**Background**

Electricians who fit cable lugs on building sites and in switch rooms need a hand-pumped hydraulic crimping tool. It presses copper lugs onto cable between two hexagon dies. There is often no power at the joint, the cable can't be turned, and one person carries the tool from joint to joint.

**Goals**

- Press DIN 46235 lugs for 16 to 300 mm² cable. The largest barrel is 32 mm across. The first die pair is for 35 mm² (barrel 12.5 mm, DIN 48083 code 12).
- Give at least 140 kN at the dies, and never more than 180 kN, however hard the user pumps.
- Need no more than 320 N at the middle of the grip for 100 kN. Above that, the user may rest one handle on the floor.
- Open the dies by at least 15 mm, and close them in no more than 60 pump strokes.
- Hold the dies where they are between strokes, and open them without effort whenever the user releases them.
- Let the user turn the dies by at least 180 degrees about the tool's length, and change them without tools.

**Constraints**

- Volume: 4,000 tools a year.
- Length: 550 mm at most, for the tool box.
- Mass: 4.5 kg at most, filled and with one die pair.
- It must pump in any attitude, upside down included.
- Users snatch the handles open: allow for 150 N at the middle of the grip, against the end of travel.
- Life: 5,000 crimps at full force.
- It is used and stored in damp places.

The designer's answer:

**What the brief asks of the oil and the steel**

I rate the tool at 157 kN (16 t), 12% above the 140 kN asked. Frame, dies and cylinder all carry that force. The hand supplies it through a lever and a small pump, so hand force and stroke count pull against each other.

**Design decisions**

1. **Ram bore 44 mm, plunger 8 mm.** The bore has 1,520 mm², so 157 kN takes 103 MPa. At 100 kN the plunger needs 100,000 × (8/44)² = 3,306 N. Its arm is at most 21.6 mm and the hand's is 288 mm, which gives 248 N, or about 275 N with a tenth for friction. Each 11.1 mm stroke moves 556 mm³, so 17.0 mm of ram travel takes 47 strokes.
   - A 9 mm plunger needs about 346 N, and a 7 mm one over 60 strokes for the same travel.
   - A 38 mm bore needs about 366 N, and a 50 mm one over 60 strokes for the same travel.

2. **A closed fork, not a C-frame.** A C-frame loads faster, but its spine bends. For 140 kN and a 32 mm barrel, a 40 × 40 mm spine sees about 560 MPa from 1,600 mm² of steel. Two prongs pull nearly straight, with about 490 mm² each. Beside the pin holes, four strips of about 101 mm² carry 157 kN at 390 MPa. The window is 38 mm wide, and 34 mm between the ribs that guide the dies.

3. **A cross pin closes the fork.** It is 19.95 mm in 20 mm holes, and a knurled M12 nut holds it, so dies change by hand. Shear is 157,000 / (2 × 308) = 255 MPa; bending governs. The pin is ground to 19.8 mm between the prongs and widens inside the holes, so that once bent it bears along them and not on their inner edges.

4. **Two identical die halves.** Each has a 2 mm deep cradle in its back. The far die beds on the pin; the near one bears on the ram with the lands beside its cradle. Those have 186 mm² and carry 840 MPa, so dies and ram are hardened 42CrMo4. One die shape needs one mould.

5. **Cylinder, pump and valves in one body.** Separate blocks would need joints that hold 103 MPa. Straight drillings from outside link the pump, two 4 mm check balls and the release ball. The 5.5 mm cylinder wall sees 103 × (27.5² + 22²) / (27.5² − 22²) = 470 MPa. The head's M58 thread stands proud of the 55 mm body, so it doesn't cut into that wall.

6. **A relief valve sets the ceiling.** A user's 800 N on the lever would otherwise give about 290 kN. A hardened cone closes a 1 mm seat (0.785 mm²), and its spring is set to about 82 N, so that 105 MPa lifts it, at 160 kN.

7. **A rubber bladder in the handle holds the oil.** A rigid tank with a breather would suck air when inverted. The bladder collapses as oil leaves. It holds about 45 ml, and the ram takes 26 ml, or 29 ml with the head turned right back.

8. **The head turns on its own thread.** A separate swivel bearing would have to carry 157 kN as well. A dog screw runs in a rebate in the body's unloaded nose and allows 240 degrees, which moves the head 1 mm.

9. **A spring returns the ram.** It pushes with 200 N when the ram is home, about 1.3 bar on the oil. The knob opens 150 to 240 degrees, depending on where its screw's thread starts, and frees the release ball by at least 0.31 mm.

10. **The lever is a pressed channel, 3 mm thick and 20 mm wide.** It straddles a post pinned into the body. A slot in the plunger's eye takes up the pin's arc, so the plunger sees little side load. A lug on the post stops the lever before the plunger leaves its seal.

**How each family is made at 4,000 a year**

- **Fork head:** drop-forged 42CrMo4, machined, hardened, pin holes honed in line, painted. This asks for 7 degrees of draft and round corners. Solid bar would weigh 3.6 kg for a 1.1 kg head.
- **Body:** 42CrMo4 turned from bar, cross-drilled, hardened, both bores honed. Taps need run-out beyond each screw, and seals need lead-in cones.
- **Ram, cross pin, poppet:** 42CrMo4, turned, hardened and ground, with undercuts at the ground shoulders of ram and pin.
- **Plunger and lever pins:** 16MnCr5, case-hardened and ground. The plunger is then hard chromed and ground again to size. The lever pins are cold headed.
- **Dies and post:** investment cast 42CrMo4, finished where they fit, hardened. The dies are ground on both end faces and chromed.
- **Lever:** laser-cut S355, pressed, its holes reamed afterwards so that they line up.
- **Handle:** a turned S355 cup welded to a sawn tube, then powder coated with the thread masked.
- **Grips and bladder:** injection-moulded TPE; compression-moulded NBR.
- **Gland, nut, ring, plug, screws and knob:** turned from bar or tube.
- **Springs:** coiled from spring steel with closed ends.

**Bought parts**

Balls, O-rings, acetal back-up rings, strainer, circlips, spring pins, dog screw, pan-head screws and spring washer. Both sliding seals are polyurethane.

**Order of assembly**

1. Coin the valve seats by hand and wash the body.
2. Fit the outlet valve from the front; fit inlet valve, strainer and safety valve from the rear.
3. Fit post, plunger seals, gland and plunger, then the post's and knob's spring pins.
4. Fit release ball, release screw and knob.
5. Fit the sealed ram and its spring. Screw the head home, then back by less than a turn, and fit the stop screw.
6. Pin the lever to post and plunger.
7. Set the safety valve on a gauge.
8. Fit the handle's O-ring, then the bladder and its ring; fill, bleed and plug.
9. Screw on the welded handle, push on the grips, then fit dies, cross pin and nut.

**Check against the brief**

- **Lugs, 16 to 300 mm²: missed at the top.** A 32 mm barrel passes the fork, but a code 32 hexagon would leave 0.5 mm of steel beside the grooves of this die blank. It needs another blank, and lower ribs in the fork, which now leave any blank at most (34 − 32) / 2 = 1 mm there; their height has to be worked out. Only the 35 mm² pair is designed so far.
- **140 kN: met**, 157 kN at 103 MPa.
- **180 kN ceiling: to be tested.** The valve is set for 160 kN.
- **320 N at 100 kN: met by calculation**, about 275 N. Full force takes about 430 N, so large lugs are pressed with a handle on the floor.
- **15 mm opening: met**, 17.0 mm, and 16.3 mm at the worst start of the head's thread.
- **60 strokes: met**, 47, or 52 with the head turned right back. Building pressure takes a few more.
- **Holding and release: missed by both dies, the rest to be tested**, for ball leakage and seal friction. The spring returns only the ram; the near die isn't tied to it and is slid back by hand, and with the head up the far one slides down off the pin. A spring catch in the ram's end must pull the near die back and one in the fork keep the far die on the pin, both letting go by hand; their hold on dies that stick has to be tested.
- **180 degree turn: met**, 240.
- **Die change without tools: met, but not yet safe.** The nut comes off in six turns, but nothing else keeps the pin. With the nut forgotten it can creep out and a die fly off under load, so a spring catch that fingers can free must hold its head home, clear of the loaded strips, and be proved at full force without the nut.
- **550 mm: met**, 487 mm, or 489 mm at most with the head turned back.
- **4.5 kg: met**, about 4.1 kg: head and body 1.1 each, lever 0.5, cup and tube 0.4, ram 0.3, dies, pin and nut 0.4, the rest 0.3.
- **Any attitude: to be tested**, after bleeding.
- **150 N snatch: to be tested.** It puts about 46 Nm on the post at the body's flat, 570 MPa in its shank if the shoulder takes none.
- **5,000 crimps: to be tested.** At valve pressure I estimate 1,200 MPa in the cross pin (yield 1,500) and 1,100 MPa in the prong holes (yield 1,300). The head's last thread root may yield locally. The handle's weld should last about 40,000 full-force strokes, which is 8 for each crimp; how many a crimp really takes has to be counted. The return spring reaches 415 N, or 8 × 415 × 36.5 / (π × 3.5³) = 900 MPa, so its fatigue needs a test too.
- **Damp: to be tested.** Most outside steel is painted, blackened, chromed or powder coated. A bare plunger would rust, so it is hard chromed.

**Open points**

- The model that follows still lacks the three catches and the lower ribs.
- All of them hold up its release.

design.py (build123d, millimetres) builds the pieces and their assembly, and ends with product, the parts list, where each made piece names the folder of its shop programs. Its other words: bodies: what moves as one, the first standing still; joins: how the copies of a body hold; joints: a tree, each at 0 in the pose drawn; after: joints that move first; holds_by: the pair that keeps a setting, or hand, or load; lifted: off the floor for this move; flexible: thin and springy; stops: copies that meet at the end of a range; loops: pins that close a linkage; springs: their two ends; order: each copy with the way it comes from, and how far; show: about six seconds of the product at work; stands: false if it is held, hung or bolted down; comes_out: pulls right out; along: threaded on before the wire is fixed; yearly: how many are made in a year; spec: the ratings, loads, sizes and flows of such a product. Part 1 of 2:

FILE: design.py
"""Hydraulic lug crimper, 16 t: a lever pump drives a ram against two hexagon dies in a fork head."""
from math import cos, degrees, pi, radians, sin, sqrt, tan

from build123d import *


# Body. x runs along the tool from the seam between handle and body.
BODY_D, HEAD_X = 55, 50
BODY_FRONT = 70
HEAD_THREAD, SHOULDER_X, SHOULDER_R = 58, 52.5, 3  # the head's thread stands proud, so that nothing cuts into the cylinder's wall
PITCH, RELIEF_W, RELIEF_DEPTH = 1.5, 3.15, 1  # the two ring threads are sheared at 130 MPa at the head and 12 at the handle
FINE, SMALL_RELIEF = 1, 1.5  # the small threads; each tap goes 2 pitches or more past its screw's thread
CUP_THREAD, CUP_THREAD_L = 50, 11
SPIGOT_D, BODY_REAR = 38, -19  # carries the bladder
BEAD_X, BEAD_R = -15, 1  # groove for the bladder's bead
BORE_D, FLOOR_X, FLOOR_R, BORE_LEAD = 44, 38, 3, (45.4, 1.5)
FLAT_Y, FLAT_END = -26, 41  # seat of gland and post
PUMP_X, PIVOT_X, PIVOT_Y = 9, 30, -47
PUMP_D, SEAL_POCKET_D, SEAL_POCKET_DEPTH = 8, 11.4, 23.5  # for O-ring 8 x 2
GLAND_THREAD, VALVE_THREAD, LEAD_IN = 14, 8, 1.3  # the small O-rings enter over cones of that length
POST_HOLE_D, POST_PIN, POST_PIN_Y = 10, (5, 24), -19.5  # a spring pin holds the post down and square
BALL_D, PASSAGE_D, CHAMBER_D, CHAMBER_L, VALVE_DEPTH, VALVE_TIP, VALVE_Y = 4, 2.5, 5, 9, 13, 0.3, 12  # check valves
STRAINER_D, STRAINER_T, STRAINER_SEAT, MESH_D, CLAMP_Y = 9.8, 1, (10, 0.9), 7.5, 4  # over the inlet alone; a screw's head holds its rim
PAN_SCREW, PAN_SCREW_L, PAN_PITCH = 4, 6, 0.7  # for strainer and knob
RELEASE_X, RELEASE_SEAT_Z, STEM_BORE, FEED_Z, RETURN_D, RETURN_Z = 22, -3.5, 10, 0, 4, -9.5  # release valve
RELEASE_THREAD, RELEASE_PITCH, KNOB_PIN, KNOB_PIN_R = 6, 0.75, (3, 12), 9  # a spring pin stops the knob
SAFETY_Z, SAFETY_SEAT_X, SAFETY_SEAT_D = 12, 32, 1  # safety valve, from cylinder to reservoir; its seat is lapped flat and its edge coined
BALL_RISE = sqrt(BALL_D**2 - PASSAGE_D**2) / 2
# Ports as (diameter, depth) steps; a threaded one has its thread first and its tap drill next
PUMP_PORT = [(GLAND_THREAD, 15), (GLAND_THREAD - FINE, 16.5), (SEAL_POCKET_D, SEAL_POCKET_DEPTH), (PUMP_D, 39.5), (PUMP_D - 0.5, 40.5)]
POST_PORT = [(POST_HOLE_D, 14), (POST_HOLE_D - 0.3, 15)]
POST_PIN_PORT = [(POST_PIN[0] + 1, 12), (POST_PIN[0], (BODY_D + POST_PIN[1]) / 2)]
VALVE_PORT = [(VALVE_THREAD, VALVE_DEPTH - 1.5), (VALVE_THREAD - FINE, VALVE_DEPTH), (CHAMBER_D, VALVE_DEPTH + VALVE_TIP + CHAMBER_L)]
OUTLET_PORT = [*VALVE_PORT, (PASSAGE_D, FLOOR_X - PUMP_X - 3)]
INLET_PORT = [*VALVE_PORT, (PASSAGE_D, PUMP_X - BODY_REAR - 3)]
RELEASE_PORT = [(RELEASE_THREAD, 15.9), (RELEASE_THREAD - RELEASE_PITCH, BODY_D / 2 + RELEASE_SEAT_Z), (STEM_BORE, 7), (PASSAGE_D, BODY_D / 2 + FEED_Z + 0.5)]
FEED_PORT = [(PASSAGE_D, FLOOR_X - RELEASE_X + 2)]
RETURN_PORT = [(RETURN_D, RELEASE_X - BODY_REAR - 2)]
CLAMP_PORT = [(PAN_SCREW, 8), (PAN_SCREW - PAN_PITCH, 9.5)]
SAFETY_PORT = [(VALVE_THREAD, 16), (VALVE_THREAD - FINE, SAFETY_SEAT_X - BODY_REAR)]
LEAD_INS = {"pump": (SEAL_POCKET_D, PUMP_PORT[1][1]), "release": (STEM_BORE, 0)}  # the seal's bore, and the depth at which its cone starts

# Fork head, from its rear face
HEAD_D, HEAD_L, WINDOW_X, WINDOW_W = 66, 135, 39, 38
PRONG_H = 40  # leaves 10 mm above and below the cross pin
ROOT_R, TIP_R, EDGE_R, DRAFT, HEAD_CHAMFER = 10, 2.5, 1.5, 7, 1
CORNER_R = 4.5
RIB_W, RIB_H = 10, 2
SOCKET_L = BODY_FRONT - HEAD_X + PITCH / 2  # the head is screwed home, then back by up to a turn until its stop screw is over the rebate's start
HEAD_RELIEF_D, HEAD_MOUTH_L, SPRING_ROOM_D, SPRING_SEAT_X = 60, 0.5, 41.3, 37
HEAD_RELIEF_X, HEAD_RELIEF_R = 12, (1, 2)  # its corners behind and ahead
ROD_HOLE_D, ROD_HOLE_END = 32, 43  # guides the ram
CROSS_X, CROSS_D, SEAT_Y, SEAT_L = 112, 20, 31, 23
# The head swivels on its thread. The dog of a set screw underneath runs in a rebate in the body's unloaded nose, and meets its flat ends face-on
SWIVEL, STOP_X, STOP_THREAD, STOP_PITCH, STOP_L, DOG_D, DOG_L = 240, 17.5, 4, 0.7, 6, 2.5, 1.25
REBATE_D, REBATE_X, REBATE_R, DOG_GAP = 50, 65, 1.2, 1.25
NOSE = [(HEAD_THREAD, REBATE_X - (HEAD_THREAD - BODY_D) / 2), (BODY_D, REBATE_X), (BODY_D, BODY_FRONT - 0.5), (BODY_D - 1, BODY_FRONT)]

# Dies. The hexagon is DIN 48083 code 12, for a DIN 46235 lug of 35 mm2 with a 12.5 barrel.
DIE_L, DIE_W, DIE_T, DIE_CHAMFER, HEXAGON_D, FLARE_D, RIB_PLAY = 22, 37.4, 20, 0.5, 12, 16, 0.4
GROOVE_MOUTH = 2.5, 2  # length and rise of the flares that lead a die over the gap in the ribs at the cross holes
CRADLE = 2  # how deep the cross pin beds in a die's back; the ram bears on the lands beside it

# Cross pin. When the safety valve lifts it bends at 1200 MPa (yield 1500); the prongs pull at 390 MPa beside it, with a peak of 1100 in the holes (yield 1300).
# The safety valve keeps the load from rising further.
CROSS_SHANK, CROSS_HEAD_D, CROSS_HEAD_H, CROSS_HEAD_R, NUT_D, NUT_H = 19.95, 22, 6.5, 3, 22, 10
WAIST_D, WAIST_Y, TAPER_Y = 19.8, 17, 26  # the bent pin bears along the holes, not on their inner edges
WAIST = [(CROSS_SHANK, TAPER_Y - SEAT_Y), (WAIST_D, WAIST_Y - SEAT_Y), (WAIST_D, -WAIST_Y - SEAT_Y), (CROSS_SHANK, -TAPER_Y - SEAT_Y)]
CROSS_THREAD, CROSS_PITCH, CROSS_ROOT, CROSS_SHOULDER = 12, 1.75, 9.6, 0.3 - 2 * SEAT_Y  # the shank bears right through both prongs, whose spring keeps the nut tight
CROSS_RELIEF = [(CROSS_THREAD, CROSS_SHOULDER - RELIEF_W), (CROSS_ROOT, CROSS_SHOULDER - 1), (CROSS_ROOT, CROSS_SHOULDER, 0.6)]
CROSS_L = 2 * SEAT_Y + NUT_H
DIE_X = HEAD_X + CROSS_X - CROSS_SHANK / 2 + CRADLE - DIE_L  # where the dies meet

# Ram
ROD_D, RAM_L = ROD_HOLE_D - 0.15, 55
PISTON_D, PISTON_L, PISTON_RECESS, RAM_HOLLOW = 43.95, 13.5, (34, 0.8), (22, 42)
PISTON_CHAMFERS = FLOOR_R, 0.2  # behind and ahead
GROOVE_D, GROOVE_X, GROOVE_W, BACKUP_T = 38.8, 3.3, 5.8, 2  # squeezes an O-ring 38 x 3 by 13%
STROKE = DIE_X - DIE_L - FLOOR_X - RAM_L
RETURN_WIRE, RETURN_OD, RETURN_COILS, RETURN_FREE = 3.5, 40, 2.5, 51.5  # 200 N with the ram home
RETURN_L = HEAD_X + SPRING_SEAT_X - FLOOR_X - PISTON_L

# Valves and release knob
CHECK_WIRE, CHECK_OD, CHECK_COILS, CHECK_FREE, BALL_LIFT = 0.25, 3.9, 10, 7.6, 1  # the balls lift at 0.2 bar, so the pump primes itself
CHECK_SINK = sqrt((BALL_D / 2) ** 2 - (CHECK_OD / 2 - CHECK_WIRE) ** 2)
CHECK_L = CHAMBER_L - BALL_RISE - CHECK_SINK
VALVE_SCREW_L, VALVE_NOSE_D, VALVE_NOSE_L, SLOT_W, SLOT_DEPTH = 12, 6.7, 4, 1.5, 1.5
VALVE_NOSE = [(CHAMBER_D - 2 * VALVE_TIP, 0), (VALVE_NOSE_D, VALVE_TIP + (VALVE_NOSE_D - CHAMBER_D) / 2), (VALVE_NOSE_D, VALVE_NOSE_L)]
TIP_D, TIP_L, STEM_RELIEF, STEM_X, STEM_D, STEM_END = 4, 6, (4.9, 1.5), 14.5, 9.8, 23.5
STEM_GROOVE_D, STEM_GROOVE_X, STEM_GROOVE_W = 7.6, 15.5, 2  # for O-ring 7.5 x 1.5
SQUARE, SQUARE_L, KNOB_TAP_L, KNOB_DRILL, WASHER = 6, 4, 6.5, (3.3, 8), (9, 4.3, 0.5)
KNOB_D, KNOB_H, KNOB_WEB, KNOB_RECESS_D = 25, 8.5, 4.5, 12
# The knob goes on that way round its square which lets it open 150 to 240 degrees; 90 to 180 of the track are then left past shut, for the screw to follow its seat
KNOB_TURN, TRACK_ARC, TRACK_W, TRACK_DEPTH = 225, 327, 3.5, 4
TRACK_START = 180 - KNOB_TURN + degrees((TRACK_W - KNOB_PIN[0]) / 2 / KNOB_PIN_R)
TIP_Z = RELEASE_SEAT_Z - BALL_RISE - BALL_D / 2
AXIS_Z = -TIP_Z + STEM_END + KNOB_H

# Safety valve. Its screw is set on a gauge so that the poppet lifts at 1050 bar, under 82 N
POPPET_D, POPPET_AF, POPPET_L, POPPET_TIP_D, POPPET_TAIL, POPPET_LIFT = 6.6, 6, 16, 0.2, (4, 4), 1
POPPET_CONE = [(POPPET_TIP_D, 0), (POPPET_D, (POPPET_D - POPPET_TIP_D) / 2 / tan(radians(30)))]
POPPET_X = SAFETY_SEAT_X + (SAFETY_SEAT_D - POPPET_TIP_D) / 2 / tan(radians(30))
SAFETY_WIRE, SAFETY_OD, SAFETY_COILS, SAFETY_FREE, SAFETY_SCREW_L, SAFETY_SCREW_X = 1.2, 6.6, 12, 31.1, 8, -7
SAFETY_L = POPPET_X - POPPET_L - SAFETY_SCREW_X

# Lever, from its pivot, with x along the back at the nose
LEVER_ANGLE, SWING = 19.5, 30
LEVER_T, LEVER_W, LEVER_R, BACK_Y, NOSE_X = 3, 20, 3, -11.5, 8.5
KNEE_X, KNEE_ANGLE, ELBOW_X, TANG_ANGLE, BACK_R = -78, 8.5, -210, 3, 200
MOUTH_X, TANG_AXIS = -235.5, 13
TANG_L, TANG_DEPTH, TEETH, TOOTH_L, TOOTH_H = 102, 23, (-55, -70, -85), 6, 1  # inside the grip
# Free edge of the cheeks as (x, y, corner radius)
CHEEK = [(NOSE_X, 11.5, 4), (-2, 12.5, 6), (-12.5, 22, 7), (-75, 12, 40), (-99, 13.5, 50), (-126, 6.5, 80), (-196, -3.5, 200)]
PIN_D, PIN_SHANK, PIN_END = 8, 7.95, 1.8
PIN_HEAD, CLIP_D, CLIP_W = (11, 2), 7.55, 0.9
CLIP_Z, LIFT_PIN = LEVER_W + 0.6, (-16.5, 14)
POST_REAR, POST_FRONT, POST_W, POST_TOP_R, POST_EDGE_R = -9.5, 10.5, 13.2, 7.5, 2
POST_EYE_D, POST_SHANK_D, POST_SHANK_L = 8.1, POST_HOLE_D - 0.08, 13.5
LUG_W, LUG_L = 11, 15
GLAND_AF, GLAND_CORNERS, GLAND_H = 16, 17.4, 4
GLAND_BORE, GLAND_THREAD_L, GLAND_NOSE_D, GLAND_L, PUMP_BACKUP_T = 8.03, 13, 11.35, 19.2, 1.5
GLAND_CHAMFER = (GLAND_THREAD - GLAND_NOSE_D) / 2
PLUNGER_D, PLUNGER_L, EYE_D, EYE_L, EYE_SLOT = 7.97, 41.5, 13.5, 16.5, (10.4, 8.15)  # the slot is greased

# Fixed handle and grips
CUP_L, CUP_R, COLLAR_D, COLLAR_L, COLLAR_R = 30, 10, 30, 8, 1.5
CUP_BORE, CUP_DEPTH, CUP_BORE_R, COLLAR_BORE, CUP_TAP_L = 48.4, 25, 5, 25.2, 12
CUP_RELIEF_D, CUP_LEAD = 50.4, 0.8  # the mouth squeezes an O-ring 47 x 1.5, which keeps the handle from shaking loose
TUBE_D, TUBE_WALL, HANDLE_END = 25, 1.5, -302
GRIP_L, GRIP_D, LEVER_GRIP_D, BEADS, BEAD_H, RIM_W, RIM_H = 105, 30.5, 32.5, 7, 1.1, 6, 1.75
GRIP_TIGHT, GRIP_END, GRIP_CORE_D, VENT_D, TUBE_KNURL_L = 0.5, 3, 24, 2, 30
TUBE_X = -CUP_DEPTH - 2
TUBE_L = TUBE_X - HANDLE_END - GRIP_END

# Reservoir, from the bladder's mouth
MOUTH_BORE, MOUTH_WALL, MOUTH_L, LEDGE_D = 37.6, 2.5, 12.5, 34
BLADDER_WALL, BLADDER_D, BLADDER_L, TAIL_D, TAIL_BORE, TAIL_L = 1.5, 20.5, 205, 15, 9, 14
MOUTH_D, TAIL_X = MOUTH_BORE + 2 * MOUTH_WALL, BLADDER_L - TAIL_L
BLADDER_OUTSIDE = [(MOUTH_D, 0), (MOUTH_D, MOUTH_L, 3), (BLADDER_D, MOUTH_L, 3), (BLADDER_D, TAIL_X - 5, 4), (TAIL_D, TAIL_X, 2), (TAIL_D, BLADDER_L)]
RING_D, RING_BORE, RING_L = 45, 42, 8
PLUG_D, PLUG_NECK_D, PLUG_L, PLUG_HEAD = 10.2, 9.4, 12, (14, 6)
BARBS = [p for z in (-PLUG_L / 3, -2 * PLUG_L / 3) for p in ((PLUG_NECK_D, z), (PLUG_D, z - 0.7), (PLUG_D, z - 1.5))]

CENTRE_DEPTH = 2  # 60 degree centre holes of the slender pins
CENTRE_D = 2 * CENTRE_DEPTH * tan(radians(30))

BASE = (Align.CENTER, Align.CENTER, Align.MIN)
TOP = (Align.CENTER, Align.CENTER, Align.MAX)


def rounded(*corners):
    """A face through corners (x, y) or (x, y, radius)."""
    with BuildSketch() as sketch:
        with BuildLine():
            Polyline(*[c[:2] for c in corners], close=True)
        make_face()
        for c in corners:
            if len(c) == 3:
                fillet(sketch.vertices().sort_by_distance((*c[:2], 0))[0], c[2])
    return sketch.face()


def section(*corners, plane=Plane.XZ):
    """Half the section of a round piece, through corners (diameter, place along the axis) or (diameter, place, radius)."""
    return plane * rounded(*[(c[0] / 2, *c[1:]) for c in corners])


def undercut(d):
    """Corners of a DIN 509 E undercut on a shank that ends against a shoulder at z = 0, from the shank to the shoulder."""
    return [(d, -2.5), (d - 0.6, -1.4), (d - 0.6, 0, 0.6)]


def on_lever(x, y, swing=0):
    """Where a point of the lever lies, seen from the pivot."""
    return Vector(x, y).rotate(Axis.Z, LEVER_ANGLE + swing)


ROD_UNDERCUT = [(d, PISTON_L - z, *r) for d, z, *r in undercut(ROD_D)]
POST_FOOT = FLAT_Y - PIVOT_Y
POST_END = POST_FOOT + POST_SHANK_L
POST_SHANK = [(POST_SHANK_D - 1, POST_END), (POST_SHANK_D, POST_END - 0.5), *[(d, POST_FOOT - z, *r) for d, z, *r in undercut(POST_SHANK_D)]]
LIFT_Y = PIVOT_Y + on_lever(*LIFT_PIN).Y
EYE_Z = FLAT_Y - GLAND_H - LIFT_Y  # the plunger's eye above its shoulder
PUMP_STROKE = on_lever(*LIFT_PIN).Y - on_lever(*LIFT_PIN, SWING).Y
ELBOW_Y = BACK_Y - (KNEE_X - ELBOW_X) * tan(radians(KNEE_ANGLE))
TANG = Pos(MOUTH_X, ELBOW_Y + (ELBOW_X - MOUTH_X) * tan(radians(TANG_ANGLE))) * Rot(0, 0, -TANG_ANGLE)  # the back, at the grip's mouth
PORTS = {
    "pump": (Plane((PUMP_X, FLAT_Y, 0), z_dir=(0, -1, 0)), PUMP_PORT),
    "post": (Plane((PIVOT_X, FLAT_Y, 0), z_dir=(0, -1, 0)), POST_PORT),
    "outlet": (Plane((FLOOR_X, VALVE_Y, 0), z_dir=(1, 0, 0)), OUTLET_PORT),
    "inlet": (Plane((BODY_REAR, VALVE_Y, 0), z_dir=(-1, 0, 0)), INLET_PORT),
    "release": (Plane((RELEASE_X, 0, -BODY_D / 2), z_dir=(0, 0, -1)), RELEASE_PORT),
    "feed": (Plane((FLOOR_X, 0, FEED_Z), z_dir=(1, 0, 0)), FEED_PORT),
    "return": (Plane((BODY_REAR, 0, RETURN_Z), z_dir=(-1, 0, 0)), RETURN_PORT),
    "strainer": (Plane((BODY_REAR, VALVE_Y, 0), z_dir=(-1, 0, 0)), [STRAINER_SEAT]),
    "strainer screw": (Plane((BODY_REAR, CLAMP_Y, 0), z_dir=(-1, 0, 0)), CLAMP_PORT),
    "safety": (Plane((BODY_REAR, 0, SAFETY_Z), z_dir=(-1, 0, 0)), SAFETY_PORT),
    "safety seat": (Plane((FLOOR_X, 0, SAFETY_Z), z_dir=(1, 0, 0)), [(SAFETY_SEAT_D, FLOOR_X - SAFETY_SEAT_X + 0.5)]),
    "post pin": (Plane((PIVOT_X, POST_PIN_Y, -BODY_D / 2), z_dir=(0, 0, -1)), POST_PIN_PORT),
    "knob pin": (Plane((RELEASE_X - KNOB_PIN_R, 0, -BODY_D / 2), z_dir=(0, 0, -1)), [(KNOB_PIN[0], KNOB_PIN[1] / 2)]),
}


def rebate():
    """Seen from the front, with the lug that it leaves along x. Its ends are parallel to the dog that meets them."""
    lug = radians(180 - SWIVEL / 2)
    with BuildSketch() as sketch:
        Circle(HEAD_THREAD / 2)
        Circle(REBATE_D / 2, mode=Mode.SUBTRACT)
        with Locations((DOG_D / 2 / sin(lug), 0)):
            Polygon((0, 0), (BODY_D, -BODY_D * tan(lug)), (BODY_D, BODY_D * tan(lug)), align=None, mode=Mode.SUBTRACT)
        fillet(sketch.vertices().sort_by_distance((0, 0, 0))[:2], REBATE_R)
    return sketch.face()


def make_body():
    with BuildPart() as body:
        revolve(section((0, BODY_REAR), (SPIGOT_D - 2, BODY_REAR), (SPIGOT_D, BODY_REAR + 1), (SPIGOT_D, -CUP_THREAD_L), (CUP_THREAD - 2, -CUP_THREAD_L),
                        (CUP_THREAD, 1 - CUP_THREAD_L), (CUP_THREAD, 0), (HEAD_THREAD, 0), *NOSE,
                        (BORE_LEAD[0], BODY_FRONT), (BORE_D, BODY_FRONT - BORE_LEAD[1]), (BORE_D, FLOOR_X, FLOOR_R), (0, FLOOR_X), plane=Plane.YX), Axis.X)
        root = CUP_THREAD - 2 * RELIEF_DEPTH
        revolve(section((root, -RELIEF_W), (BODY_D, -RELIEF_W), (BODY_D, 0), (root, 0), plane=Plane.YX), Axis.X, mode=Mode.SUBTRACT)
        revolve(section((BODY_D, 0), (HEAD_D, 0), (HEAD_D, SHOULDER_X), (BODY_D, SHOULDER_X, SHOULDER_R), plane=Plane.YX), Axis.X, mode=Mode.SUBTRACT)
        with BuildSketch(Plane.YZ.offset(REBATE_X)):
            add(rebate(), rotation=90 + SWIVEL / 2)
        extrude(amount=BODY_FRONT - REBATE_X, mode=Mode.SUBTRACT)
        with Locations(Plane.YZ.offset(BEAD_X)):
            Torus(SPIGOT_D / 2, BEAD_R, mode=Mode.SUBTRACT)
        with Locations((0, FLAT_Y, 0)):
            Box(FLAT_END, 5, BODY_D, align=(Align.MIN, Align.MAX, Align.CENTER), mode=Mode.SUBTRACT)
        for mouth, steps in PORTS.values():
            with Locations(mouth):
                for d, depth in steps:
                    Cylinder(d / 2, depth, align=TOP, mode=Mode.SUBTRACT)
        for port, (d, depth) in LEAD_INS.items():
            with Locations(PORTS[port][0].offset(-depth)):
                Cone(d / 2, d / 2 + LEAD_IN * tan(radians(30)), LEAD_IN, align=TOP, mode=Mode.SUBTRACT)
    return body.part

def fork_outside(rear):
    """The head's forged skin, with its rear face at x = rear."""
    lean, h, top = tan(radians(DRAFT)), PRONG_H / 2, HEAD_D / 2 + 5
    upper = [(HEAD_L - h * lean, h, TIP_R), (WINDOW_X, h, ROOT_R), (WINDOW_X - (top - h) * lean, top), (rear, top)]
    with BuildPart() as fork:
        revolve(section((0, rear), (HEAD_D, rear), (HEAD_D, HEAD_L + 1), (0, HEAD_L + 1), plane=Plane.ZX), Axis.X)
        with BuildSketch(Plane.XZ):
            add(rounded((HEAD_L, 0, 40), *upper, *[(x, -z, *r) for x, z, *r in reversed(upper)]))
        extrude(amount=HEAD_D, both=True, mode=Mode.INTERSECT)
        skin = fork.faces().sort_by(SortBy.AREA)[-1]
        fillet([e for e in skin.edges() if e.bounding_box().min.X > rear + 1], EDGE_R)
    return fork.part

def make_fork_head():
    with BuildPart() as head:
        add(fork_outside(0))
        chamfer(head.faces().sort_by(Axis.X)[0].edges(), HEAD_CHAMFER)
        for half, start, height in ((WINDOW_W / 2 - RIB_H, -HEAD_D, 2 * HEAD_D), (WINDOW_W / 2, RIB_W / 2, HEAD_D), (WINDOW_W / 2, -RIB_W / 2, -HEAD_D)):
            with BuildSketch(Plane.XY.offset(start)):
                add(rounded((WINDOW_X, -half, CORNER_R), (HEAD_L + 5, -half), (HEAD_L + 5, half), (WINDOW_X, half, CORNER_R)))
            extrude(amount=height, mode=Mode.SUBTRACT)
        for d, start, end in ((HEAD_RELIEF_D, 0, HEAD_MOUTH_L), (HEAD_THREAD, 0, HEAD_RELIEF_X), (SPRING_ROOM_D, 0, SPRING_SEAT_X), (ROD_HOLE_D, 0, ROD_HOLE_END)):
            with Locations(Plane.YZ.offset(start)):
                Cylinder(d / 2, end - start, align=BASE, mode=Mode.SUBTRACT)
        behind, ahead = HEAD_RELIEF_R
        revolve(section((0, HEAD_RELIEF_X), (HEAD_RELIEF_D, HEAD_RELIEF_X, behind), (HEAD_RELIEF_D, SOCKET_L, ahead), (0, SOCKET_L), plane=Plane.YX), Axis.X, mode=Mode.SUBTRACT)
        with BuildSketch():
            with Locations((CROSS_X, SEAT_Y + CORNER_R), (CROSS_X, -SEAT_Y - CORNER_R)):
                SlotCenterToCenter(SEAT_L, 2 * CORNER_R)
        extrude(amount=PRONG_H, both=True, mode=Mode.SUBTRACT)
        with Locations((CROSS_X, 0, 0)):
            Cylinder(CROSS_D / 2, 2 * HEAD_D, rotation=(90, 0, 0), mode=Mode.SUBTRACT)
        with Locations((STOP_X, 0, 0)):
            Cylinder(STOP_THREAD / 2, HEAD_D, align=TOP, mode=Mode.SUBTRACT)
    return head.part


def die_block():
    """The die as cast. The face that meets the other half is at x = 0."""
    half, (run, rise) = (RIB_W + RIB_PLAY) / 2, GROOVE_MOUTH
    flank = [(0, half + rise), (run, half), (DIE_L - run, half), (DIE_L, half + rise)]
    with BuildPart() as die:
        Box(DIE_L, DIE_W, DIE_T, align=(Align.MIN, Align.CENTER, Align.CENTER))
        chamfer(die.edges(), DIE_CHAMFER)
        with BuildSketch(Plane.XZ.offset(DIE_W / 2), Plane.XZ.offset(-DIE_W / 2)):
            add(rounded(*flank, *[(x, -z) for x, z in reversed(flank)]))
        extrude(amount=RIB_H + RIB_PLAY / 2, both=True, mode=Mode.SUBTRACT)
        with BuildSketch():
            RegularPolygon(HEXAGON_D / 2, 6, rotation=90)
        extrude(amount=DIE_T, both=True, mode=Mode.SUBTRACT)
        for face in (Plane.XY.offset(DIE_T / 2), Plane.YX.offset(DIE_T / 2)):
            with Locations(face):
                Cone(2, FLARE_D / 2, FLARE_D / 2 - 2, align=TOP, mode=Mode.SUBTRACT)
    return die.part


def make_die():
    with BuildPart() as die:
        add(die_block())
        with Locations((DIE_L - CRADLE + CROSS_D / 2, 0, 0)):
            Cylinder(CROSS_D / 2, 2 * DIE_W, rotation=(90, 0, 0), mode=Mode.SUBTRACT)
    return die.part


def make_cross_pin():
    """The underside of the head is at z = 0."""
    shoulder, root = CROSS_SHOULDER, CROSS_ROOT
    with BuildPart() as pin:
        revolve(section((0, CROSS_HEAD_H), (CROSS_HEAD_D, CROSS_HEAD_H, CROSS_HEAD_R), (CROSS_HEAD_D, 0), *undercut(CROSS_SHANK)[::-1], *WAIST, (CROSS_SHANK, shoulder + 1), (CROSS_SHANK - 2, shoulder),
                        *CROSS_RELIEF[::-1], (CROSS_THREAD, (CROSS_THREAD - root) / 2 - CROSS_L), (root, -CROSS_L),
                        (CENTRE_D, -CROSS_L), (0, CENTRE_DEPTH - CROSS_L)), Axis.Z)
    return pin.part


def make_pin_nut():
    with BuildPart() as nut:
        Cylinder(NUT_D / 2, NUT_H, align=BASE)  # knurled
        chamfer(nut.edges().filter_by(GeomType.CIRCLE), 0.5)
        Hole(CROSS_THREAD / 2)
    return nut.part


def make_ram():
    behind, ahead = PISTON_CHAMFERS
    with BuildPart() as ram:
        revolve(section((0, 0), (PISTON_D - 2 * behind, 0), (PISTON_D, behind), (PISTON_D, PISTON_L - ahead), (PISTON_D - 2 * ahead, PISTON_L),
                        *ROD_UNDERCUT[::-1], (ROD_D, RAM_L - 0.5), (ROD_D - 1, RAM_L), (0, RAM_L)), Axis.Z)
        for d, depth in (PISTON_RECESS, RAM_HOLLOW):
            Cylinder(d / 2, depth, align=BASE, mode=Mode.SUBTRACT)
        revolve(section((GROOVE_D, GROOVE_X), (BORE_D, GROOVE_X), (BORE_D, GROOVE_X + GROOVE_W), (GROOVE_D, GROOVE_X + GROOVE_W)), Axis.Z, mode=Mode.SUBTRACT)
    return ram.part


def make_tube(outer, inner, length):
    with BuildPart() as tube:
        Cylinder(outer / 2, length, align=BASE)
        Hole(inner / 2)
    return tube.part


def make_return_spring():
    return make_tube(RETURN_OD, RETURN_OD - 2 * RETURN_WIRE, RETURN_L)


def make_valve_spring():
    return make_tube(CHECK_OD, CHECK_OD - 2 * CHECK_WIRE, CHECK_L)


def make_safety_spring():
    return make_tube(SAFETY_OD, SAFETY_OD - 2 * SAFETY_WIRE, SAFETY_L)


def drilled_screw(nose, length):
    """A slotted screw with an oil passage; its tip is at z = 0."""
    with BuildPart() as screw:
        revolve(section((0, 0), *nose, (VALVE_THREAD, nose[-1][1] + 0.65), (VALVE_THREAD, length), (0, length)), Axis.Z)
        Hole(PASSAGE_D / 2)
        with Locations((0, 0, length)):
            Box(2 * VALVE_THREAD, SLOT_W, SLOT_DEPTH, align=TOP, mode=Mode.SUBTRACT)
    return screw.part


def make_valve_screw():
    """Its cone seals on the edge of the ball's chamber. Its tip is the inlet ball's seat or the outlet spring's."""
    return drilled_screw(VALVE_NOSE, VALVE_SCREW_L)


def make_safety_screw():
    return drilled_screw([(VALVE_NOSE_D, 0)], SAFETY_SCREW_L)


def make_safety_poppet():
    """The tip of its 60 degree cone is at z = 0. The hexagon's corners guide it, oil passes along the flats, and the tail centres the spring."""
    tail, end = POPPET_TAIL[0], POPPET_L + POPPET_TAIL[1]
    with BuildPart() as poppet:
        revolve(section((0, 0), *POPPET_CONE, (POPPET_D, POPPET_L), (tail, POPPET_L, 0.2), (tail, end - 0.5), (tail - 1, end), (0, end)), Axis.Z)
        with BuildSketch():
            RegularPolygon(POPPET_AF / 2, 6, major_radius=False)
        extrude(amount=end, mode=Mode.INTERSECT)
    return poppet.part


def make_release_screw():
    """Its tip, at z = 0, presses the ball."""
    root, neck = STEM_RELIEF[0], STEM_X - STEM_RELIEF[1]
    with BuildPart() as screw:
        revolve(section((0, 0), (TIP_D, 0), (TIP_D, TIP_L), (root, TIP_L), (RELEASE_THREAD, TIP_L + 0.55), (RELEASE_THREAD, neck), (root, neck), (root, STEM_X), (STEM_D, STEM_X),
                        (STEM_D, STEM_GROOVE_X), (STEM_GROOVE_D, STEM_GROOVE_X), (STEM_GROOVE_D, STEM_GROOVE_X + STEM_GROOVE_W), (STEM_D, STEM_GROOVE_X + STEM_GROOVE_W), (STEM_D, STEM_END), (0, STEM_END)), Axis.Z)
        with Locations((0, 0, STEM_END)):
            Box(SQUARE - 0.1, SQUARE - 0.1, SQUARE_L, align=BASE)
        with Locations((0, 0, STEM_END + SQUARE_L)):
            for d, depth in ((PAN_SCREW, KNOB_TAP_L), KNOB_DRILL):
                Cylinder(d / 2, depth, align=TOP, mode=Mode.SUBTRACT)
    return screw.part


def make_knob():
    with BuildPart() as knob:
        Cylinder(KNOB_D / 2, KNOB_H, align=BASE)  # knurled
        chamfer(knob.edges().filter_by(GeomType.CIRCLE), 0.5)
        with Locations((0, 0, KNOB_WEB)):
            Cylinder(KNOB_RECESS_D / 2, KNOB_H, align=BASE, mode=Mode.SUBTRACT)
        Box(SQUARE, SQUARE, 2 * KNOB_H, mode=Mode.SUBTRACT)
        with BuildSketch():
            SlotArc(Edge.make_circle(KNOB_PIN_R, start_angle=0, end_angle=TRACK_ARC), TRACK_W, rotation=TRACK_START)
        extrude(amount=TRACK_DEPTH, mode=Mode.SUBTRACT)
    return knob.part


def make_gland():
    """The underside of the hexagon is at z = 0."""
    root, neck = GLAND_THREAD - SMALL_RELIEF, -SMALL_RELIEF
    with BuildPart() as gland:
        with BuildSketch():
            RegularPolygon(GLAND_AF / 2, 6, major_radius=False)
            Circle(GLAND_CORNERS / 2, mode=Mode.INTERSECT)  # clears the handle cup at any angle
        extrude(amount=GLAND_H)
        revolve(section((0, 0), (root, 0), (root, neck), (GLAND_THREAD, neck), (GLAND_THREAD, GLAND_CHAMFER - GLAND_THREAD_L), (GLAND_NOSE_D, -GLAND_THREAD_L), (GLAND_NOSE_D, -GLAND_L), (0, -GLAND_L)), Axis.Z)
        Hole(GLAND_BORE / 2)
    return gland.part


def make_plunger():
    """The shoulder that meets the gland is at z = 0."""
    with BuildPart() as plunger:
        revolve(section((0, CENTRE_DEPTH - PLUNGER_L), (CENTRE_D, -PLUNGER_L), (PLUNGER_D - 1.2, -PLUNGER_L), (PLUNGER_D, 1.5 - PLUNGER_L), *undercut(PLUNGER_D),
                        (EYE_D, 0), (EYE_D, EYE_L - 1), (EYE_D - 2, EYE_L), (0, EYE_L)), Axis.Z)
        with BuildSketch(Plane.XZ):
            with Locations((0, EYE_Z)):
                SlotOverall(*EYE_SLOT)
        extrude(amount=EYE_D, both=True, mode=Mode.SUBTRACT)
    return plunger.part


def post_block():
    """The post above its seat, from the pivot. At full swing the end of the lever's back butts on its lug."""
    foot, face = POST_FOOT, NOSE_X + 0.1  # with room for the lever's coat
    top = (POST_TOP_R * tan(radians(LEVER_ANGLE + SWING) / 2), -POST_TOP_R, POST_TOP_R)
    root, *lug = [tuple(on_lever(x, y, SWING))[:2] for x, y in ((face + 0.5, -POST_TOP_R), (face, -4), (face, BACK_Y + 0.5), (face + 1.5, BACK_Y + 1))]
    with BuildPart() as block:
        with BuildSketch():
            add(rounded((POST_FRONT, foot), (POST_REAR, foot), (-POST_TOP_R, -POST_TOP_R, POST_TOP_R - 0.5), top, root))
        extrude(amount=POST_W / 2, both=True)
        fillet([e for e in block.edges() if e.bounding_box().size.Z < 1 and e.center().Y < foot - 1], POST_EDGE_R)
        with BuildSketch():
            add(rounded(*lug, (POST_FRONT - 1, LUG_L)))
        extrude(amount=LUG_W / 2, both=True)
    return block.part


def make_post():
    with BuildPart() as post:
        add(post_block())
        revolve(section((0, POST_END), *POST_SHANK, (0, POST_FOOT), plane=Plane.XY), Axis.Y)
        Hole(POST_EYE_D / 2)
        with Locations((0, POST_PIN_Y - PIVOT_Y)):
            Hole(POST_PIN[0] / 2)
    return post.part


def lever_form(inset, past=0):
    """The solid that the lever's outside (inset 0) or inside (inset LEVER_T) wraps; past lengthens it at both ends."""
    end = (TANG * Pos(-TANG_L - 5 - past, inset)).position
    knee, elbow = tan(radians(KNEE_ANGLE / 2)), sin(radians((KNEE_ANGLE - TANG_ANGLE) / 2)) / cos(radians((KNEE_ANGLE + TANG_ANGLE) / 2))
    rise = cos(radians((KNEE_ANGLE - TANG_ANGLE) / 2)) / cos(radians((KNEE_ANGLE + TANG_ANGLE) / 2))
    start, top = NOSE_X + 5 + past, 40
    with BuildPart() as form:
        with BuildSketch():
            add(rounded((start, BACK_Y + inset), (start, top), (end.X, top), (end.X, end.Y), (ELBOW_X - inset * elbow, ELBOW_Y + inset * rise, BACK_R - inset),
                        (KNEE_X - inset * knee, BACK_Y + inset, BACK_R + inset)))
        extrude(amount=LEVER_W / 2 - inset, both=True)
        fillet([e for e in form.edges() if e.bounding_box().max.Y < 0 and e.bounding_box().size.Z < 1], LEVER_R + LEVER_T - inset)
    return form.part


def cheek_outline():
    teeth = [p for x in TEETH for p in ((x + TOOTH_L, TANG_DEPTH), (x, TANG_DEPTH - TOOTH_H), (x, TANG_DEPTH))]  # barbs for the grip
    tang = [(TANG * Pos(x, y)).position for x, y in ((0, TANG_DEPTH + 1.5), (0, TANG_DEPTH), *teeth, (-TANG_L, TANG_DEPTH), (-TANG_L, -25))]
    return rounded((NOSE_X, ELBOW_Y - 20), *CHEEK, *[(p.X, p.Y) for p in tang])


def make_lever():
    with BuildPart() as lever:
        add(lever_form(0))
        add(lever_form(LEVER_T), mode=Mode.SUBTRACT)
        extrude(cheek_outline(), amount=LEVER_W, both=True, mode=Mode.INTERSECT)
        with Locations((0, 0), LIFT_PIN):
            Hole(PIN_D / 2)
    return lever.part


def make_lever_pin():
    """The underside of the head is at z = 0; the groove takes a DIN 471 circlip for 8 mm."""
    groove, end = CLIP_Z, CLIP_Z + CLIP_W + PIN_END
    with BuildPart() as pin:
        revolve(section((0, -PIN_HEAD[1]), (PIN_HEAD[0], -PIN_HEAD[1], 0.5), (PIN_HEAD[0], 0), (PIN_SHANK, 0), (PIN_SHANK, groove), (CLIP_D, groove), (CLIP_D, groove + CLIP_W),
                        (PIN_SHANK, groove + CLIP_W), (PIN_SHANK, end, 0.5), (0, end)), Axis.Z)
    return pin.part


def make_handle_cup():
    """The mouth is at z = 0. The thick bottom carries the handle's 95 Nm, and its rounded lip keeps the bladder off the tube's end."""
    lip, end, relief = TUBE_D - 2 * TUBE_WALL, -CUP_L - COLLAR_L, -CUP_TAP_L
    with BuildPart() as cup:
        revolve(section((BODY_D, 0), (BODY_D, -CUP_L, CUP_R), (COLLAR_D, -CUP_L, COLLAR_R), (COLLAR_D, end), (COLLAR_BORE, end), (COLLAR_BORE, TUBE_X), (lip, TUBE_X), (lip, -CUP_DEPTH, COLLAR_R),
                        (CUP_BORE, -CUP_DEPTH, CUP_BORE_R), (CUP_BORE, relief - RELIEF_W), (CUP_RELIEF_D, relief - RELIEF_W), (CUP_RELIEF_D, relief), (CUP_THREAD, relief), (CUP_THREAD, -RELIEF_W),
                        (CUP_RELIEF_D, -RELIEF_W), (CUP_RELIEF_D, -CUP_LEAD), (CUP_RELIEF_D + CUP_LEAD, 0)), Axis.Z)
    return cup.part


def make_handle_tube():
    with BuildPart() as tube:
        add(make_tube(TUBE_D, TUBE_D - 2 * TUBE_WALL, TUBE_L))  # knurled under the grip
        chamfer(tube.faces().sort_by(Axis.Z)[-1].outer_wire().edges(), 0.5)
    return tube.part


def grip_outside(d):
    """Beads between two rims; the closed end is at z = 0."""
    pitch, valley = (GRIP_L - 2 * RIM_W) / BEADS, d / 2 - BEAD_H
    with BuildPart() as grip:
        with BuildSketch(Plane.XZ):
            with BuildLine():
                Polyline((valley, 0), (0, 0), (0, GRIP_L), (valley, GRIP_L))
                for z in (0, GRIP_L - RIM_W):
                    ThreePointArc((valley, z), (d / 2 + RIM_H, z + RIM_W / 2), (valley, z + RIM_W))
                for z in (RIM_W + k * pitch for k in range(BEADS)):
                    ThreePointArc((valley, z), (d / 2, z + pitch / 2), (valley, z + pitch))
            make_face()
        revolve(axis=Axis.Z)
    return grip.part


def make_handle_grip():
    with BuildPart() as grip:
        add(grip_outside(GRIP_D))
        with Locations((0, 0, GRIP_END)):
            Cylinder(TUBE_D / 2 - GRIP_TIGHT, GRIP_L, align=BASE, mode=Mode.SUBTRACT)
        Hole(VENT_D / 2)  # lets air in round the bladder
    return grip.part


def tang_hole():
    """Tight on the lever's back and free edges, and cored round beside them for an even wall."""
    half, back, r = LEVER_W / 2 - GRIP_TIGHT, GRIP_TIGHT - TANG_AXIS, LEVER_R + LEVER_T - GRIP_TIGHT
    edge = TANG_DEPTH - TANG_AXIS - GRIP_TIGHT
    with BuildSketch() as hole:
        add(rounded((-half, back, r), (half, back, r), (half, edge, 0.5), (-half, edge, 0.5)))
        Circle(GRIP_CORE_D / 2)
    return hole.face()


def make_lever_grip():
    with BuildPart() as grip:
        add(grip_outside(LEVER_GRIP_D))
        with BuildSketch(Plane.XY.offset(GRIP_END)):
            add(tang_hole())
        extrude(amount=GRIP_L, mode=Mode.SUBTRACT)
    return grip.part

def make_bladder():
    """The mouth is at z = 0, the tail toward +z. A ledge inside meets the body's rear face."""
    inner, shoulder, ledge = BLADDER_D - 2 * BLADDER_WALL, MOUTH_L - 2, -CUP_THREAD_L - BODY_REAR
    with BuildPart() as bladder:
        revolve(section((MOUTH_BORE, 0), *BLADDER_OUTSIDE, (TAIL_BORE, BLADDER_L), (TAIL_BORE, TAIL_X, 2), (inner, TAIL_X - 6.5, 3), (inner, shoulder, 4.5),
                        (LEDGE_D, shoulder, 1), (LEDGE_D, ledge), (MOUTH_BORE, ledge)), Axis.Z)
        with Locations((0, 0, -CUP_THREAD_L - BEAD_X)):
            Torus(MOUTH_BORE / 2, BEAD_R)
    return bladder.part


def make_bladder_ring():
    with BuildPart() as ring:
        revolve(section((RING_BORE + 1.4, 0), (RING_D, 0), (RING_D, RING_L), (RING_BORE, RING_L), (RING_BORE, 1.5)), Axis.Z)
    return ring.part


def make_fill_plug():
    """The underside of the knurled head is at z = 0; two barbs grip the bladder's tail."""
    head, high = PLUG_HEAD
    with BuildPart() as plug:
        revolve(section((0, high), (head - 1, high), (head, high - 0.5), (head, 0), (PLUG_NECK_D, 0), *BARBS, (TAIL_BORE - 1, -PLUG_L), (0, -PLUG_L)), Axis.Z)
    return plug.part


# Bought parts
def make_ball():
    return Sphere(BALL_D / 2)


def make_o_ring(bore, cord):
    return Torus((bore + cord) / 2, cord / 2)


def make_ram_backup_ring():
    with BuildPart() as ring:
        add(make_tube(BORE_D, GROOVE_D, BACKUP_T))
        with Locations((BORE_D / 2, 0, BACKUP_T / 2)):
            Box(10, 0.2, 10, rotation=(60, 0, 0), mode=Mode.SUBTRACT)
    return ring.part


def make_strainer():
    with BuildPart() as strainer:
        Cylinder(STRAINER_D / 2, STRAINER_T, align=BASE)
        with BuildSketch():
            with GridLocations(3, 3, 3, 3):
                Rectangle(2.6, 2.6)
            Circle(MESH_D / 2, mode=Mode.INTERSECT)
        extrude(amount=STRAINER_T, mode=Mode.SUBTRACT)
    return strainer.part


def make_spring_pin(d, length):
    with BuildPart() as pin:
        add(make_tube(d, 0.6 * d, length))
        Box(d, 0.3, length, align=(Align.MIN, Align.CENTER, Align.MIN), mode=Mode.SUBTRACT)
    return pin.part


def make_stop_screw():
    """The dog's end is at z = 0."""
    with BuildPart() as screw:
        revolve(section((0, 0), (DOG_D, 0), (DOG_D, DOG_L), (STOP_THREAD, DOG_L + 0.75), (STOP_THREAD, STOP_L), (0, STOP_L)), Axis.Z)
        with BuildSketch(Plane.XY.offset(STOP_L)):
            RegularPolygon(1, 6, major_radius=False)
        extrude(amount=-1.5, mode=Mode.SUBTRACT)
    return screw.part


def make_circlip():
    with BuildPart() as clip:
        with BuildSketch():
            with Locations((-0.3, 0)):
                Circle(5)
            with Locations((5.1, 1.6), (5.1, -1.6)):
                RectangleRounded(3.2, 2.4, 1)
                Circle(0.6, mode=Mode.SUBTRACT)
            Circle(CLIP_D / 2, mode=Mode.SUBTRACT)
            Rectangle(8, 0.8, align=(Align.MIN, Align.CENTER), mode=Mode.SUBTRACT)
        extrude(amount=0.8)
    return clip.part


def make_pan_screw():
    with BuildPart() as screw:
        revolve(section((0, -PAN_SCREW_L), (PAN_SCREW, -PAN_SCREW_L), (PAN_SCREW, 0), (8, 0), (8, 3.1, 1.6), (0, 3.1)), Axis.Z)
        with Locations((0, 0, 3.1)):
            Box(4.4, 1, 2, align=TOP, mode=Mode.SUBTRACT)
            Box(1, 4.4, 2, align=TOP, mode=Mode.SUBTRACT)
    return screw.part


def at(x, y=0, z=0):
    """A point of the product, measured from the tool's axis."""
    return [x, y, z + AXIS_Z]


FORWARD, BACKWARD, OUTWARD, INWARD, DOWNWARD = Rot(0, 90, 0), Rot(0, -90, 0), Rot(90, 0, 0), Rot(-90, 0, 0), Rot(180, 0, 0)
LEVER = Pos(at(PIVOT_X, PIVOT_Y)) * Rot(0, 0, LEVER_ANGLE)
LEVER_GRIP = LEVER * TANG * Pos(-GRIP_L, TANG_AXIS) * FORWARD
RAM = Pos(at(FLOOR_X)) * FORWARD
STEM = Pos(at(RELEASE_X, 0, TIP_Z)) * DOWNWARD
BLADDER = Pos(at(-CUP_THREAD_L)) * BACKWARD
INLET_SEAT, OUTLET_SEAT = BODY_REAR + VALVE_DEPTH + VALVE_TIP, FLOOR_X - VALVE_DEPTH - VALVE_TIP - CHAMBER_L
STRAINER_X = BODY_REAR + STRAINER_SEAT[1] - STRAINER_T
PINS = [(0, 0), LIFT_PIN]

if __name__ == "__main__":
    die, ball, valve_screw, valve_spring, lever_pin, clip = make_die(), make_ball(), make_valve_screw(), make_valve_spring(), make_lever_pin(), make_circlip()
    assembly = Compound(children=[
        Pos(at(0)) * make_body(),  # Body-1
        Pos(at(HEAD_X)) * make_fork_head(),  # Fork head-1
        Pos(at(HEAD_X + STOP_X, 0, -REBATE_D / 2 - DOG_GAP)) * DOWNWARD * make_stop_screw(),  # Stop screw-1
        *[Pos(at(DIE_X)) * Rot(0, 0, turn) * die for turn in (180, 0)],  # Die
        Pos(at(HEAD_X + CROSS_X, SEAT_Y)) * INWARD * make_cross_pin(),  # Cross pin-1
        Pos(at(HEAD_X + CROSS_X, -SEAT_Y)) * OUTWARD * make_pin_nut(),  # Pin nut-1
        RAM * make_ram(),  # Ram-1
        RAM * Pos(0, 0, GROOVE_X + (GROOVE_W - BACKUP_T) / 2) * make_o_ring(38, 3),  # Ram seal-1
        RAM * Pos(0, 0, GROOVE_X + GROOVE_W - BACKUP_T) * make_ram_backup_ring(),  # Ram backup ring-1
        RAM * Pos(0, 0, PISTON_L) * make_return_spring(),  # Return spring-1
        *[Pos(at(x + BALL_RISE, VALVE_Y)) * ball for x in (INLET_SEAT, OUTLET_SEAT)],  # Ball
        STEM * Pos(0, 0, -BALL_D / 2) * ball,  # Ball-3
        *[Pos(at(x + BALL_RISE + CHECK_SINK, VALVE_Y)) * FORWARD * valve_spring for x in (INLET_SEAT, OUTLET_SEAT)],  # Valve spring
        Pos(at(INLET_SEAT, VALVE_Y)) * BACKWARD * valve_screw,  # Valve screw-1
        Pos(at(OUTLET_SEAT + CHAMBER_L, VALVE_Y)) * FORWARD * valve_screw,  # Valve screw-2
        Pos(at(STRAINER_X, VALVE_Y)) * FORWARD * make_strainer(),  # Strainer-1
        Pos(at(STRAINER_X, CLAMP_Y)) * BACKWARD * make_pan_screw(),  # Strainer screw-1
        Pos(at(POPPET_X, 0, SAFETY_Z)) * BACKWARD * make_safety_poppet(),  # Safety poppet-1
        Pos(at(SAFETY_SCREW_X, 0, SAFETY_Z)) * FORWARD * make_safety_spring(),  # Safety spring-1
        Pos(at(SAFETY_SCREW_X, 0, SAFETY_Z)) * BACKWARD * make_safety_screw(),  # Safety screw-1
        Pos(at(RELEASE_X - KNOB_PIN_R, 0, -(BODY_D + KNOB_PIN[1]) / 2)) * make_spring_pin(*KNOB_PIN),  # Knob pin-1
        STEM * make_release_screw(),  # Release screw-1
        STEM * Pos(0, 0, STEM_GROOVE_X + STEM_GROOVE_W / 2) * make_o_ring(7.5, 1.5),  # Release seal-1
        STEM * Pos(0, 0, STEM_END) * make_knob(),  # Knob-1
        STEM * Pos(0, 0, STEM_END + KNOB_WEB) * make_tube(*WASHER),  # Knob washer-1
        STEM * Pos(0, 0, STEM_END + KNOB_WEB + WASHER[2]) * make_pan_screw(),  # Knob screw-1
        Pos(at(PUMP_X, FLAT_Y + (SEAL_POCKET_DEPTH + GLAND_L + PUMP_BACKUP_T) / 2)) * OUTWARD * make_o_ring(PUMP_D, 2),  # Plunger seal-1
        Pos(at(PUMP_X, FLAT_Y + GLAND_L)) * INWARD * make_tube(SEAL_POCKET_D, PUMP_D, PUMP_BACKUP_T),  # Plunger backup ring-1
        Pos(at(PUMP_X, FLAT_Y)) * OUTWARD * Rot(0, 0, 30) * make_gland(),  # Gland-1
        Pos(at(PUMP_X, FLAT_Y - GLAND_H)) * OUTWARD * make_plunger(),  # Plunger-1
        Pos(at(PIVOT_X, PIVOT_Y)) * make_post(),  # Post-1
        Pos(at(PIVOT_X, POST_PIN_Y, -POST_PIN[1] / 2)) * make_spring_pin(*POST_PIN),  # Post pin-1
        LEVER * make_lever(),  # Lever-1
        *[LEVER * Pos(x, y, -LEVER_W / 2) * lever_pin for x, y in PINS],  # Lever pin
        *[LEVER * Pos(x, y, CLIP_Z - LEVER_W / 2) * Rot(0, 0, 50) * clip for x, y in PINS],  # Circlip
        BLADDER * make_bladder(),  # Bladder-1
        BLADDER * make_bladder_ring(),  # Bladder ring-1
        BLADDER * Pos(0, 0, BLADDER_L) * make_fill_plug(),  # Fill plug-1
        Pos(at(-RELIEF_W / 2)) * FORWARD * make_o_ring(47, 1.5),  # Handle ring-1
        Pos(at(0)) * FORWARD * make_handle_cup(),  # Handle cup-1
        Pos(at(TUBE_X)) * BACKWARD * make_handle_tube(),  # Handle tube-1
        Pos(at(HANDLE_END)) * FORWARD * make_handle_grip(),  # Handle grip-1
        LEVER_GRIP * make_lever_grip(),  # Lever grip-1
    ])


def made(folder, material, finish, **more):
    return {"folder": folder, "material": material, "finish": finish, **more}


def thread(male, d, pitch, start, end):
    return {"male": male, "d": d, "pitch": pitch, "from": list(start), "to": list(end)}


def port_thread(name):
    mouth, steps = PORTS[name]
    return thread(False, steps[0][0], round(steps[0][0] - steps[1][0], 2), mouth.origin, mouth.origin - mouth.z_dir * steps[0][1])


def put(copies, way, travel):
    return {"put": copies if isinstance(copies, list) else [copies], "from": list(way), "travel": travel}


ALLOY, FREE_CUTTING, S355, BLACK, GREEN = "alloy steel 42CrMo4", "free-cutting steel 11SMnPb30", "structural steel S355", "blackened steel", "#1c6e60 paint"
FRONT, REAR, NEAR, FAR, UP, DOWN = (1, 0, 0), (-1, 0, 0), (0, -1, 0), (0, 1, 0), (0, 0, 1), (0, 0, -1)
RATED = 157000  # newtons at the dies
BAR = round(10 * RATED / (pi * BORE_D**2 / 4))
PUMP_FORCE = round(RATED * (PUMP_D / BORE_D) ** 2)
HAND = 430  # newtons at the middle of the grip for that, with friction
NUT_OFF = 6 * 360
BALL_FREED = RELEASE_PITCH * KNOB_TURN / 360
SPRING_X = FLOOR_X + PISTON_L

product = {
    "name": "Hydraulic lug crimper, 16 t",
    "yearly": 4000,
    "pieces": {
        "Body": made("body", ALLOY, BLACK, threads=[thread(True, HEAD_THREAD, PITCH, (SHOULDER_X, 0, 0), (NOSE[0][1], 0, 0)), thread(True, CUP_THREAD, PITCH, (-CUP_THREAD_L, 0, 0), (-RELIEF_W, 0, 0)),
                                                    *map(port_thread, ("pump", "inlet", "outlet", "release", "safety", "strainer screw"))]),
        "Fork head": made("fork_head", ALLOY, "#111111 paint", threads=[thread(False, HEAD_THREAD, PITCH, (HEAD_MOUTH_L, 0, 0), (HEAD_RELIEF_X, 0, 0)),
                                                                        thread(False, STOP_THREAD, STOP_PITCH, (STOP_X, 0, -HEAD_D / 2), (STOP_X, 0, -HEAD_RELIEF_D / 2))]),
        "Die": made("die", ALLOY, "chrome"),
        "Cross pin": made("cross_pin", ALLOY, BLACK, threads=[thread(True, CROSS_THREAD, CROSS_PITCH, (0, 0, -CROSS_L), (0, 0, CROSS_SHOULDER - RELIEF_W))]),
        "Pin nut": made("pin_nut", FREE_CUTTING, BLACK, threads=[thread(False, CROSS_THREAD, CROSS_PITCH, (0, 0, 0), (0, 0, NUT_H))]),
        "Ram": made("ram", ALLOY, BLACK),
        "Return spring": made("return_spring", "spring steel", BLACK),  # phosphated
        "Valve spring": made("valve_spring", "spring steel", "steel"),
        "Valve screw": made("valve_screw", ALLOY, "steel", threads=[thread(True, VALVE_THREAD, FINE, (0, 0, VALVE_NOSE_L), (0, 0, VALVE_SCREW_L))]),
        "Release screw": made("release_screw", ALLOY, BLACK, threads=[thread(True, RELEASE_THREAD, RELEASE_PITCH, (0, 0, TIP_L), (0, 0, STEM_X - STEM_RELIEF[1]))]),
        "Knob": made("knob", "aluminium 6061-T6", "aluminium"),
        "Gland": made("gland", FREE_CUTTING, BLACK, threads=[thread(True, GLAND_THREAD, FINE, (0, 0, -GLAND_THREAD_L), (0, 0, -SMALL_RELIEF))]),
        "Plunger": made("plunger", "case-hardening steel 16MnCr5", "chrome"),  # hard chromed, then ground to size
        "Post": made("post", ALLOY, BLACK),
        "Lever": made("lever", S355, GREEN),  # the cold-forming grade S355MC
        "Lever pin": made("lever_pin", "case-hardening steel 16MnCr5", BLACK),
        "Handle cup": made("handle_cup", S355, GREEN, threads=[thread(False, CUP_THREAD, PITCH, (0, 0, -RELIEF_W), (0, 0, -CUP_TAP_L))]),
        "Handle tube": made("handle_tube", S355, GREEN),
        "Handle grip": made("handle_grip", "TPE", "#232323 plastic"),
        "Lever grip": made("lever_grip", "TPE", "#232323 plastic"),
        "Bladder": made("bladder", "rubber NBR", "black rubber"),
        "Bladder ring": made("bladder_ring", "mild steel S235", "zinc steel"),
        "Fill plug": made("fill_plug", FREE_CUTTING, "zinc steel"),
